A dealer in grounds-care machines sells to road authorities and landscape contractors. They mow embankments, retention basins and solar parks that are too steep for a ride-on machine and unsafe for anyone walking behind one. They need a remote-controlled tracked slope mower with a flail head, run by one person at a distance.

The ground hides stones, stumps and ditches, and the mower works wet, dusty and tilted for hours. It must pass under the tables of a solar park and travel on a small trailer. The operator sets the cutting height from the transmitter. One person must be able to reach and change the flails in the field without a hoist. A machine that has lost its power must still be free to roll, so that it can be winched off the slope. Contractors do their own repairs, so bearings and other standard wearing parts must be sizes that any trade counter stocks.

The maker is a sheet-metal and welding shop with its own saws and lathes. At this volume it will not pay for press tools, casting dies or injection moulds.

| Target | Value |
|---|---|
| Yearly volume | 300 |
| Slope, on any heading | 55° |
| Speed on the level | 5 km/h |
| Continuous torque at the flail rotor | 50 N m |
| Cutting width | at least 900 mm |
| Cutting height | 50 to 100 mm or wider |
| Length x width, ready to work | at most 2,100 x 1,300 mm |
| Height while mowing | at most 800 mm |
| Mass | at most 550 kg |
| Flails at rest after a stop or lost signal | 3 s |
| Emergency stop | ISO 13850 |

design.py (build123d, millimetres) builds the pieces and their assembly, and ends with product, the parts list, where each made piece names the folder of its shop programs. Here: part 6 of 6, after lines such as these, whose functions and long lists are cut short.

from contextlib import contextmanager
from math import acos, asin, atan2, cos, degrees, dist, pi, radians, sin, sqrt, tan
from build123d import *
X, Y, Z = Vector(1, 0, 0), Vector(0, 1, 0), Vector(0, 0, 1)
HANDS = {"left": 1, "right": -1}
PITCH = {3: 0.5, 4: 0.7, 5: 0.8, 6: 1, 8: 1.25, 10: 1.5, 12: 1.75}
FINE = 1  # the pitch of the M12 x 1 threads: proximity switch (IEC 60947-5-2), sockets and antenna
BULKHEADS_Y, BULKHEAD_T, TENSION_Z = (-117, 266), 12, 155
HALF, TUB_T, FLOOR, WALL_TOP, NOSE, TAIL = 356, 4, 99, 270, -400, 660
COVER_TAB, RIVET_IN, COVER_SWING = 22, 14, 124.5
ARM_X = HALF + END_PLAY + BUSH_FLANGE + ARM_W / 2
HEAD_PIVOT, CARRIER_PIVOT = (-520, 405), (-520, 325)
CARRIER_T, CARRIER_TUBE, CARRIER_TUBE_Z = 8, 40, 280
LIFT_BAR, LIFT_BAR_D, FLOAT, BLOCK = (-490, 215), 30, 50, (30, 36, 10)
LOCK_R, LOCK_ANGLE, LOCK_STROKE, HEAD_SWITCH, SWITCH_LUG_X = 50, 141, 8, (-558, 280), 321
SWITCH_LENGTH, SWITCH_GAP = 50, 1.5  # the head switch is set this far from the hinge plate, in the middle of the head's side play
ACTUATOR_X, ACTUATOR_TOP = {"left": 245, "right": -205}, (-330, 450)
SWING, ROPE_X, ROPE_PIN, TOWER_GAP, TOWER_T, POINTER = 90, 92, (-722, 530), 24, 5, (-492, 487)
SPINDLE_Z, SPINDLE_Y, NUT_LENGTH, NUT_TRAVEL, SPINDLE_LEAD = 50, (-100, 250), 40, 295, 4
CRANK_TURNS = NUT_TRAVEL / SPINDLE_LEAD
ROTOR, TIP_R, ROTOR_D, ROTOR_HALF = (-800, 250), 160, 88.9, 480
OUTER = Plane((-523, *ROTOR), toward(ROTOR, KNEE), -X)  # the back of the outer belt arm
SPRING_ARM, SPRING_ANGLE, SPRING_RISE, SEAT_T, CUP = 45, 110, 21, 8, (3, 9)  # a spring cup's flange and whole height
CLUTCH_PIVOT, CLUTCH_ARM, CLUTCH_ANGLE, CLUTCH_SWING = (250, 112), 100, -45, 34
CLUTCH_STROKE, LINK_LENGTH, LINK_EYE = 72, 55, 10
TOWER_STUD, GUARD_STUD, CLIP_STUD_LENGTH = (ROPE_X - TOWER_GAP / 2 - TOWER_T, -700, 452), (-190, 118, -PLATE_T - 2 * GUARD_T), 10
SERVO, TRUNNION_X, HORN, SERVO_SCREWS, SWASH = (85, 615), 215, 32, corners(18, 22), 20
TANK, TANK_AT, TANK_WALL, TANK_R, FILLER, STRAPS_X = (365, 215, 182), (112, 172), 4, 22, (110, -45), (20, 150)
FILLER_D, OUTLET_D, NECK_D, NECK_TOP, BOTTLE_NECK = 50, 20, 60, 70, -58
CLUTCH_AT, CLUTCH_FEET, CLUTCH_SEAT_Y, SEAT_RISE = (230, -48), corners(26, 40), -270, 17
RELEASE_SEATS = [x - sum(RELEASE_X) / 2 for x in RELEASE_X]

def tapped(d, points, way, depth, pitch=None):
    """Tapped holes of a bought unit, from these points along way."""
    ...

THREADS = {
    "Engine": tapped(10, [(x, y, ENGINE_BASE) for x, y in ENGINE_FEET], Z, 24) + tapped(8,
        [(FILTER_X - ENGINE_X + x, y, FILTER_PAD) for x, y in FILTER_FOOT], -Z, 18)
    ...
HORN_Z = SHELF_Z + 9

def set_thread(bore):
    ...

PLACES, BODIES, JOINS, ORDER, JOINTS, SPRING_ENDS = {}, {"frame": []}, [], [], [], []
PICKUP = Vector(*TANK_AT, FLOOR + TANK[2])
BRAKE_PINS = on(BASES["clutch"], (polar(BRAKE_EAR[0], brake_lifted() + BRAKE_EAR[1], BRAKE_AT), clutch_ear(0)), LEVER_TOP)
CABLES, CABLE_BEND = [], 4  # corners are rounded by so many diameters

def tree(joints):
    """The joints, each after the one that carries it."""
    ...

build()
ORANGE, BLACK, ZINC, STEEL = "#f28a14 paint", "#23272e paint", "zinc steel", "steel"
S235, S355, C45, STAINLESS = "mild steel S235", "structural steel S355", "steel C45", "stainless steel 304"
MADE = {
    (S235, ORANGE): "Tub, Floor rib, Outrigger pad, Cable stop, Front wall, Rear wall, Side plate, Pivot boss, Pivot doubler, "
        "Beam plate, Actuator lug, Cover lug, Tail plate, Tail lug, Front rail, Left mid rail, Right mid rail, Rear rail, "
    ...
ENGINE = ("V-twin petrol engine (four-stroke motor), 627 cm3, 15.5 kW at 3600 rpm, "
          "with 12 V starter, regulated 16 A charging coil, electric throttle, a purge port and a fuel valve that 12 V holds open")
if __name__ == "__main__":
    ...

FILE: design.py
    TRANSAXLE = ("hydrostatic transaxle with piston pump and hydraulic motor, 21:1, 25.4 mm axle, 310 Nm, "
                 "with bypass, a spring that returns the swash to neutral, and a spring brake released by 12 V 1 A or by a cable")
    BEVEL, LEAD_SCREW = "right-angle bevel gearbox 1:1, 15 mm shafts, 7 kW", "lead screw Tr16x4 with machined end and square bronze nut"
    LIFT = "linear actuator 12 V 5 A, 2500 N, 60 stroke, self-locking to 6000 N, with end switches and potentiometer, IP66"
    CLUTCH = ("linear actuator 12 V 6 A, reversing, 1200 N, 100 stroke, with end switches and a holding magnet of 0.5 A "
              "that frees the rod without current, IP66")
    SERVO_UNIT = "rotary servo 12 V 2.5 A, 10 Nm, spur geared and free without current, IP67"
    IDLER = "flanged flat idler pulley 100 x 21 with sealed bearing"
    LATCH, STOP = "over-centre toggle latch", "emergency stop button 22 mm, 1 NC, 12 V 5 A, IP67"
    HANDLE, PLUNGER = "crank handle 160 with folding grip and detent, 12 bore, with cross hole", "indexing plunger M12, 8 pin, with rest position"
    FUEL_CAP = "sealed screw fuel cap M60x3 with NBR gasket and a one-way valve that only lets air in"
    FAN_KIT = "transaxle pulley SPA 100 with 150 mm cooling fan, bore 15, keyed"
    ALLOY, RUBBER = ("aluminium A380", "aluminium"), ("rubber", "black rubber")
    BOUGHT = {  # what it is sold as, material, finish, grams
        "Track": ("rubber track 150 x 72 x 39 with steel links and cords", "rubber", "#2b2826 rubber", 19000),
        "Engine": (ENGINE, ALLOY[0], "#85827e paint", 33400), "Blower housing": (ENGINE, "PA6-GF30", "black plastic", 1500),
        "Crankshaft": (ENGINE, C45, STEEL, None),
        "Air filter": ("cyclone air filter, 5 inch canister", "PP", "black plastic", 1300),
        "Silencer": ("twin-pipe silencer for a 627 cm3 V-twin", STAINLESS, "#6f6a66 paint", 2600),
        "Left transaxle": (TRANSAXLE, *ALLOY, 13400), "Right transaxle": (TRANSAXLE, *ALLOY, 13400),
        "Transaxle shaft": (TRANSAXLE, C45, STEEL, None),
        "Pump shaft": (TRANSAXLE, C45, STEEL, None), "Swash lever": (TRANSAXLE, C45, ZINC, None),
        "Pump pulley": (FAN_KIT, "cast iron", "blackened steel", 900), "Pump fan": (FAN_KIT, "PA6", "black plastic", 70),
        "Angle gear": (BEVEL, *ALLOY, 3200), "Gear input": (BEVEL, C45, STEEL, None), "Gear output": (BEVEL, C45, STEEL, None),
        "Servo": (SERVO_UNIT, "aluminium 6061-T6", "black", 450), "Servo horn": (SERVO_UNIT, C45, ZINC, 50),
        "Lift actuator": (LIFT, *ALLOY, 2300), "Actuator rod": (LIFT, STAINLESS, "stainless steel", 600),
        "Clutch actuator": (CLUTCH, *ALLOY, 1200), "Clutch rod": (CLUTCH, STAINLESS, "stainless steel", 130),
        "Lead screw": (LEAD_SCREW, C45, STEEL, 430), "Lead nut": (LEAD_SCREW, "phosphor bronze", "bronze", 320),
        "Spindle crank": (HANDLE, S235, ZINC, 230), "Crank grip": (HANDLE, "PA6", "black plastic", 40),
        "Lock plunger": (PLUNGER, S235, ZINC, 25), "Lock pin": (PLUNGER, C45, "blackened steel", 30),
        "Head switch": ("inductive proximity switch M12x1, flush, range 4 mm, 12 V, PNP, 0.2 A, IP67", STAINLESS, "stainless steel", 25),
        "Buffer": ("rubber buffer 40 x 30 with an M8 stud", "rubber NR", "black rubber", 70),
        "Fairlead": ("bell-mouthed wire rope fairlead, 7 mm", STAINLESS, "stainless steel", 110),
        "Latch": (LATCH, S235, ZINC, 30), "Latch lever": (LATCH, S235, ZINC, 50), "Latch grip": (LATCH, "PVC", "#d5241c plastic", 5),
        "Stop button": (STOP, "PA6", "grey plastic", 60), "Stop knob": (STOP, "PA6", "#d5241c plastic", 15),
        "Main switch": ("battery main switch 12 V 200 A, M22, with outputs fused 150 A and 40 A and an early-break auxiliary contact of 5 A", "PA6",
                        "#d5241c plastic", 120),
        "Panel nut": ("panel nut M22x1.5", "PA6", "black plastic", 5),
        "Battery": ("AGM battery 12 V 30 Ah, size U1", "PP", "black plastic", 8500),
        "Pole fuse": ("twin battery pole fuse 200 A and 30 A, with an M6 eye and two output studs with their nuts", "PA6", "#d5241c plastic", 65),
        "Ignition relay": ("sealed magneto kill relay with tails, coil 12 V 0.15 A, 1 NC contact, 500 V", "PA6", "black plastic", 45),
        "Cable clip": ("rubber-lined P-clip 8", S235, ZINC, 5), "Small clip": ("rubber-lined P-clip 5", S235, ZINC, 4),
        "Bundle tie": ("push-mount cable tie 160 x 4.8 for a 6.5 hole", "PA6", "black plastic", 1),
        "Lead tie": ("push-mount cable tie 110 x 4.8 for a 6.5 hole", "PA6", "black plastic", 1),
        "Beam tie": ("cable tie 200 x 4.8", "PA6", "black plastic", 1),
        "Control box": ("enclosure 190 x 170 x 62 with ears, 12 cable entries and brass inserts, IP65", "ABS", "grey plastic", 330),
        "Lead socket": ("keyed M12x1 panel socket with tails, 5 poles, 12 A, IP67", "brass C360", "nickel", 18),
        "Lead plug": ("keyed M12 plug, moulded on its lead, 5 poles, 12 A, IP67", "PA6", "black plastic", 14),
        "Receiver": ("2.4 GHz safety radio receiver, 5 V 0.05 A, serial output, two monitored stop contacts of 5 A", "ABS", "black plastic", 90),
        "Oil bottle": ("hydrostat oil expansion bottle 0.35 L", "HDPE", "white plastic", 380),
        "Filler neck": ("spin-weld filler neck M60x3", "HDPE", "black plastic", 70),
        "Filler cap": (FUEL_CAP, "HDPE", "black plastic", 60), "Cap gasket": (FUEL_CAP, "rubber NBR", "black rubber", 4),
        "Pickup grommet": ("fuel tank grommet 14 x 20 for a 4 mm wall", "rubber NBR", "black rubber", 3),
        "Fuel pickup": ("push-in fuel tank outlet 14 with two hose spigots", "PA6", "black plastic", 6),
        "Pickup hose": ("in-tank fuel hose 5 x 9 x 240 with a weighted strainer", "rubber NBR", "black rubber", 35),
        "Vent valve": ("push-in roll-over vent valve 14 with a float and two hose ports", "acetal (POM)", "black plastic", 12),
        "Crank drive pulley": ("V-belt pulley SPA 100, bore 28, keyed", "cast iron", "blackened steel", 950),
        "Drive pulley": ("V-belt pulley SPA 100, bore 15, keyed", "cast iron", "blackened steel", 900),
        "Crank rotor pulley": ("V-belt pulley SPB 125, bore 28, keyed", "cast iron", "blackened steel", 1650),
        "Knee pulley": ("V-belt pulley SPB 140, bore 25, keyed", "cast iron", "blackened steel", 1950),
        "Small pulley": ("V-belt pulley SPB 125, bore 25, keyed", "cast iron", "blackened steel", 1700),
        "Large pulley": ("V-belt pulley SPB 160, bore 25, keyed", "cast iron", "blackened steel", 2400),
        "Knee belt": ("cogged V-belt XPB 1410, aramid cord, for back idlers", *RUBBER, 262),
        "Rotor belt": ("cogged V-belt XPB 1400, aramid cord, for back idlers", *RUBBER, 260),
        "Gear belt": ("cogged V-belt XPA 1030, for back idlers", *RUBBER, 115),
        "Pump belt": ("cogged V-belt XPA 1500, for back idlers", *RUBBER, 165),
        "Idler sleeve": (IDLER, C45, STEEL, 60), "Idler pulley": (IDLER, S235, ZINC, 420),
        "Key 8x7": ("DIN 6885 key A 8x7x28", C45, STEEL, 12), "Key 5x5": ("DIN 6885 key A 5x5x28", C45, STEEL, 5),
        "Axle key": ("square key 1/4 x 2 inch", C45, STEEL, 15),
        **{f"Bearing {n} {ring}": (sold_as, "bearing steel 100Cr6", STEEL, round(grams * share)) for n, sold_as, grams in (
            (6204, "sealed ball bearing 6204-2RS", 106), (6205, "sealed ball bearing 6205-2RS C3", 128),
            (2206, "sealed self-aligning ball bearing 2206-2RS C3", 260)) for ring, share in (("inner", 0.35), ("outer", 0.65))},
        "Box grommet": ("membrane cable grommet for a 12 hole in 3 mm", *RUBBER, 1),
        "Bay grommet": ("open cable grommet for a 25 hole in 1.5 mm", *RUBBER, 2),
        "Shelf grommet": ("split cable grommet for a 12 hole in 4 mm", *RUBBER, 1),
        "Brake block": ("moulded friction block for a B groove, with two M5 inserts", "bakelite", "dark grey plastic", 20),
        "Spring link": ("overtravel spring link with a 12 eye, pulls 300 N, 20 travel", S235, ZINC, 90),
        "Cable end": ("swaged Bowden cable end M8", S235, ZINC, 12),
        "Cable adjuster": ("Bowden cable adjuster M8", S235, ZINC, 8),
        "Rope terminal": ("swaged stud M6 for 4 mm wire rope", STAINLESS, "stainless steel", 12),
        "Thrust bearing": ("needle thrust bearing AXK 1226 with two washers", "bearing steel 100Cr6", STEEL, 10),
        "Antenna": ("2.4 GHz puck antenna, M12x1, with its own seal", "ASA", "black plastic", 25),
        "Weld nut M8": ("DIN 929 weld nut M8", S235, BLACK, 6), "Rivet nut M6": ("flush blind rivet nut M6", S235, ZINC, 4),
        "Bearing spacer": ("spacer ring 20 x 28 x 10", C45, ZINC, 23), "Idler stud": ("weld stud M10x55", S235, ZINC, 30),
        "Clip stud": ("weld stud M5x10", S235, ZINC, 2),
        "Wide washer M6": ("ISO 7093 washer 6.4 x 18", S235, ZINC, 3),
        "Long bush": ("bronze plain bush 16x20x30", "phosphor bronze", "bronze", 30),
        "Link bush": ("flanged bronze bush 16x20x30", "phosphor bronze", "bronze", 32),
        "Hinge bush": ("polymer plain bush 16x20x8", "PA6-GF30", "dark grey plastic", 2),
        "Arm bush": ("bronze plain bush 25x30x40", "phosphor bronze", "bronze", 75),
        "Flanged bush": ("polymer flanged bush 60x64x8", "PA6-GF30", "dark grey plastic", 7),
        "Circlip 60": ("DIN 471 circlip 60x2", "spring steel", "blackened steel", 13),
        "Set collar": ("DIN 705 set collar 14", S235, ZINC, 30),
        "Lever screw": ("shoulder screw 8 x 5, M6", "bolt steel 23MnB4", ZINC, 7),
        "Belt keeper": ("shoulder screw 8 x 40, M6", "bolt steel 23MnB4", ZINC, 22),
        "Cover screw": ("shoulder screw 8 x 2.5, M6", "bolt steel 23MnB4", ZINC, 6),
        "Eye bolt": ("DIN 580 eye bolt M12", S235, ZINC, None),
    }
    STANDARD = {
        "Clip 12": "DIN6799 12", "Clip 9": "DIN6799 9", "Clip 6": "DIN6799 6", "Thin nut M8": "ISO4035 M8",
        "Wing nut": "DIN315 M8", "Washer M10": "ISO7089 M10", "Sealing washer M5": "NYLON M5",
        "Thin nut M12": "ISO4035 M12", "Washer M8": "ISO7089 M8", "Wave washer M8": "DIN137 M8", "Wave washer M12": "DIN137 M12",
        "Fine nut M12": f"ISO4035 M12x{FINE}", "Rivet": "RIVET 4x3", "Crank pin": "ISO2338 4x24",
        **{name: f"{norm} {name.split()[-1]}" for name in PLACES for kind, norm in (("Hex screw", "ISO4017"), ("Cap screw", "ISO4762"),
            ("Button screw", "ISO7380"), ("Countersunk screw", "ISO10642"), ("Set screw", "ISO4026"),
            ("Lock nut", "ISO7040")) if name.startswith(kind)},
    }

    def male(d, pitch, start, end):
        return [{"male": True, "d": d, "pitch": pitch, "from": (0, 0, start), "to": (0, 0, end)}]

    def female(*sizes):
        return [{**male(*sizes)[0], "male": False}]

    THREADS.update({
        "Lever screw": male(6, PITCH[6], 0, -7), "Belt keeper": male(6, PITCH[6], 0, -7),
        "Cable end": male(8, PITCH[8], 0, -12), "Cable adjuster": male(8, PITCH[8], 0, -18),
        "Idler stud": male(10, PITCH[10], 55, 10), "Rope terminal": male(6, PITCH[6], 0, -12), "Antenna": male(12, FINE, 0, -12),
        "Cover screw": male(6, PITCH[6], 0, -6), "Eye bolt": male(12, PITCH[12], 0, -22), "Clip stud": male(5, PITCH[5], CLIP_STUD_LENGTH, 1),
        "Stop button": male(22, 1.5, 0, -42), "Main switch": male(22, 1.5, 0, -40),
        "Panel nut": female(22, 1.5, 0, 6), "Buffer": male(8, PITCH[8], 0, 8), "Head switch": male(12, FINE, 0, -SWITCH_LENGTH),
        "Lock plunger": male(12, PITCH[12], 0, -CARRIER_T), "Lead socket": male(12, FINE, 0, -11) + male(12, FINE, 4, 14),
        "Lead plug": female(12, FINE, 5, 14.5), "Filler neck": male(NECK_D, 3, NECK_TOP - 18, NECK_TOP), "Filler cap": female(NECK_D, 3, -16, 2),
        **{name: set_thread(bore) for name, bore in (("Crank drive pulley", 28), ("Crank rotor pulley", 28), ("Drive pulley", 15),
                                                     ("Pump pulley", 15), ("Knee pulley", 25), ("Small pulley", 25), ("Large pulley", 25))},
    })
    PIECES = {name: {"folder": name.lower().replace(" ", "_"), "material": material, "finish": finish} for (material, finish),
              names in MADE.items() for name in names.split(", ")}
    for name, (sold_as, material, finish, grams) in BOUGHT.items():
        PIECES[name] = {"bought": sold_as, "material": material, "finish": finish, **({"grams": grams} if grams else {}),
                        **({"threads": THREADS[name]} if name in THREADS else {})}
    PIECES.update({name: {"bought": norm} for name, norm in STANDARD.items()})
    for name in ("Circlip 60", "Bundle tie", "Lead tie", "Beam tie"):
        PIECES[name]["flexible"] = True
    PIECES["Bulkhead"]["threads"] = tapped(12, [(0, 0, TENSION_Z)], -Y, BULKHEAD_T)
    PIECES["Cable stop"]["threads"] = tapped(8, [(0, 0, SEAT_RISE)], -Y, 8)
    PIECES["Release stop"]["threads"] = tapped(8, [(x, 0, SEAT_RISE) for x in RELEASE_SEATS], -Y, 8)
    PIECES["Spring seat"]["threads"] = tapped(8, [(0, 0, SPRING_RISE)], -Y, SEAT_T)
    PIECES["Switch lug"]["threads"] = tapped(12, [(0, *HEAD_SWITCH)], X, 6, FINE)

    def loop(a, b, point, axis=X):
        return {"between": [a, b], "at": tuple(point), "axis": tuple(axis)}

    def belted(follows, drive, wheel, driver, band, **more):
        return {"follows": follows, "drive": drive, "between": [wheel, driver], "belt": band, **more}

    NUMBERS = {"left": 1, "right": 2}
    product = {
        "name": "Remote-controlled tracked flail mower for slopes",
        "yearly": 300,
        "pieces": PIECES,
        "bodies": BODIES,
        "joins": JOINS,
        "joints": tree(JOINTS),
        "stops": [
            {"joint": "head", "at": 0, "between": ["Hinge plate-1", "Carrier tube-1"]},
            {"joint": "float", "at": 0, "between": ["Lift bar-1", "Buffer-1"]},
            {"joint": "float", "at": FLOAT, "between": ["Float block-1", "Carrier plate-1"]},
            *({"joint": "head lock", "at": end, "between": ["Lock pin-1", "Lock plunger-1"]} for end in (0, LOCK_STROKE)),
            {"joint": "clutch", "at": CLUTCH_SWING, "between": ["Brake block-1", "Large pulley-1"]},
            {"joint": "spindle nut", "at": 0, "between": ["Lead nut-1", "Cap screw M5x50-1"]},
            {"joint": "spindle nut", "at": NUT_TRAVEL, "between": ["Lead nut-1", "Spindle plate-1"]},
            *({"joint": f"{hand} cover", "at": end, "between": [f"{hand.title()} cover-1", other]} for hand in HANDS
              for end, other in ((0, "Front tube-1"), (COVER_SWING, "Deck-1"))),
        ],
        "loops": [
            loop("right arm", "carrier", (-ARM_X, *CARRIER_PIVOT)), loop("outer arm", "head", OUTER.origin),
            loop("brake link", "brake", BRAKE_PINS[0]),
            *(loop(f"{hand} bar", "carrier", (s * ARM_X, *HEAD_PIVOT)) for hand, s in HANDS.items()),
            *(loop(f"{hand} actuator rod", "float", (x, *LIFT_BAR)) for hand, x in ACTUATOR_X.items()),
            *(loop(f"{hand} link", f"{hand} swash", (s * TRUNNION_X, SERVO[1] - HORN, HORN_Z), Z) for hand, s in HANDS.items()),
        ],
        "couples": [
            belted("gear input", "crankshaft", "Drive pulley-1", "Crank drive pulley-1", "Gear belt-1"),
            {"follows": "gear output", "drive": "gear input", "ratio": 1, "between": ["Gear output-1", "Gear input-1"], "unit": True},
            *(belted(f"{hand} pump", "gear output", f"Pump pulley-{n}", "Drive pulley-2", "Pump belt-1") for hand, n in NUMBERS.items()),
            belted("cross shaft", "crankshaft", "Knee pulley-1", "Crank rotor pulley-1", "Knee belt-1"),
            # The rotor follows only while the clutch is in
            belted("rotor", "cross shaft", "Large pulley-1", "Small pulley-1", "Rotor belt-1"),
            *(belted(f"{hand} idler", f"{hand} track", f"Wheel rim-{4 * n - 1}", f"Wheel rim-{4 * n - 3}", f"Track-{n}")
              for hand, n in NUMBERS.items()),
            *(belted(f"{hand} roller {k}", f"{hand} track", f"Bottom roller-{4 * n - 4 + k}", f"Wheel rim-{4 * n - 3}", f"Track-{n}")
              for hand, n in NUMBERS.items() for k in range(1, 5)),
            belted("gear tensioner pulley", "crankshaft", "Idler pulley-1", "Crank drive pulley-1", "Gear belt-1", crossed=True),
            belted("drive tensioner pulley", "gear output", "Idler pulley-2", "Drive pulley-2", "Pump belt-1", crossed=True),
            belted("knee tensioner pulley", "cross shaft", "Idler pulley-3", "Knee pulley-1", "Knee belt-1", crossed=True),
            belted("clutch pulley", "cross shaft", "Idler pulley-4", "Small pulley-1", "Rotor belt-1", crossed=True),
            {"follows": "spindle nut", "drive": "spindle", "ratio": SPINDLE_LEAD / 360, "between": ["Lead nut-1", "Lead screw-1"],
             "unit": True},
            # These two ratios are means over the travel
            {"follows": "head", "drive": "spindle nut", "ratio": SWING / NUT_TRAVEL, "cable": True},
            {"follows": "clutch", "drive": "clutch actuator", "ratio": CLUTCH_SWING / CLUTCH_STROKE, "cable": True},
        ],
        "springs": SPRING_ENDS,
        # Supply: one 12 V rail from the 30 Ah battery, through a 200 A pole fuse and the main switch: its 150 A output goes to the starter
        # (16 mm2), its 40 A output to two studs on the control board (6 mm2, ring terminals). The engine's 16 A charging coil has a lead of
        # its own to the pole's 30 A fuse (4 mm2), so it never loses the battery and feeds nothing behind the open switch.
        # The board has a 30 A fuse, a suppressor, and a fuse for each branch; 27 A at most. A regulator gives 5 V, 0.1 A.
        # Each other lead has a keyed plug.
        # Stop chain, 5 A fuse, 2 x 0.75 mm2: both stop buttons, the main switch's auxiliary contact and the receiver's two stop contacts in
        # series. It feeds all relay coils, the parking brakes (1 A each, 2 x 0.75 mm2), the clutch's holding magnet and the engine's run line.
        # Opened, or without supply, the engine stops, the swash levers spring to neutral, the brakes close, and the clutch's spring throws
        # the idler out and brakes the rotor. The release levers open brakes and bypasses by hand.
        # Lift actuators, 5 A and a 7.5 A fuse each: a pair of reversing relays, potentiometers to analogue inputs, 5 x 1 mm2.
        # Clutch actuator, 6 A, 7.5 A fuse: a pair of reversing relays for the motor, one for the magnet, and its end switch to an input that
        # bars the starter, 5 x 1 mm2. It runs out to pick up the freed rod, and draws it in.
        # Head switch: feeds the coils of the magnet's relay and the draw-in relay only while the head is down, 3 x 0.34 mm2.
        # Swash servos, 2.5 A each, 7.5 A fuse: the servo relay and a pulse output each, 3 x 0.75 mm2.
        # Engine, 5 x 1 mm2: starter solenoid (relay, 5 A fuse), throttle pulse, clamped oil pressure input, and the 12 V run line (relay,
        # 0.6 A), which holds the fuel valve open and the ignition relay's contact off earth. So the magneto's pulses stay on the engine,
        # and a loose plug stops it.
        # Receiver: 5 V, the serial input and the stop contacts, which open on the transmitter's stop or a lost link.
        "cables": CABLES,
        "rolls": {"along": [0, -1, 0], "wheels": [[f"{hand} track", f"Wheel rim-{4 * n - 3}"] for hand, n in NUMBERS.items()]},
        "drives": [
            {"joint": "crankshaft", "by": ["Engine-1", "Crankshaft-1"], "rated": 41, "peak": 46, "speed": 21600},
            *({"joint": f"{hand} track", "by": [f"{hand.title()} transaxle-1", f"Transaxle shaft-{n}"], "rated": 310, "peak": 500,
               "speed": 630, "brake": True} for hand, n in NUMBERS.items()),
            *({"joint": f"{hand} actuator rod", "by": [f"Lift actuator-{n}", f"Actuator rod-{n}"], "rated": 2500, "peak": 3000, "speed": 10,
               "brake": True} for hand, n in NUMBERS.items()),
            *({"joint": f"{hand} servo", "by": [f"Servo-{n}", f"Servo horn-{n}"], "rated": 10, "peak": 15, "speed": 90}
              for hand, n in NUMBERS.items()),
            {"joint": "clutch actuator", "by": ["Clutch actuator-1", "Clutch rod-1"], "rated": 1200, "peak": 1500, "speed": 20},
        ],
        "tools": [{"on": "Rotor tube-1", "at": (0, ROTOR[0], ROTOR[1] - TIP_R), "payload_kg": 0}],
        "order": ORDER,
        "show": [
            {"move": {"left actuator rod": 30, "right actuator rod": 30, "float": 0, "crankshaft": 720, "left servo": SWASH,
                      "right servo": -SWASH}, "seconds": 1.2},
            {"move": {"roll": 600, "float": 0, "crankshaft": 2880}, "seconds": 2.3, "steady": True},
            {"move": {"left actuator rod": 0, "right actuator rod": 0, "float": 0, "left servo": 0, "right servo": 0,
                      "clutch actuator": CLUTCH_STROKE, "crank grip": 90}, "seconds": 1},
            {"move": {"spindle": CRANK_TURNS * 360, "float": 0}, "seconds": 1.7},
            {"move": {"head lock": LOCK_STROKE, "float": 0}, "seconds": 0.3},
        ],
        "spec": {
            "size": [1840, 1150, 690], "grams": 467000, "volts": 12,
            # Petrol goes from the tank up the pickup, and by the hose to the engine's own pump
            "flows": [{"of": "petrol", "bar": 0.05, "in": (*TANK_AT, FLOOR + 30), "out": tuple(PICKUP + Z * 19), "bore": 4}],
            # At rated power, and on a slope of 55 degrees
            "loads": [{"joint": "rotor", "newton_metres": 50}, *({"joint": f"{hand} track", "newton_metres": 245} for hand in HANDS)],
        },
    }
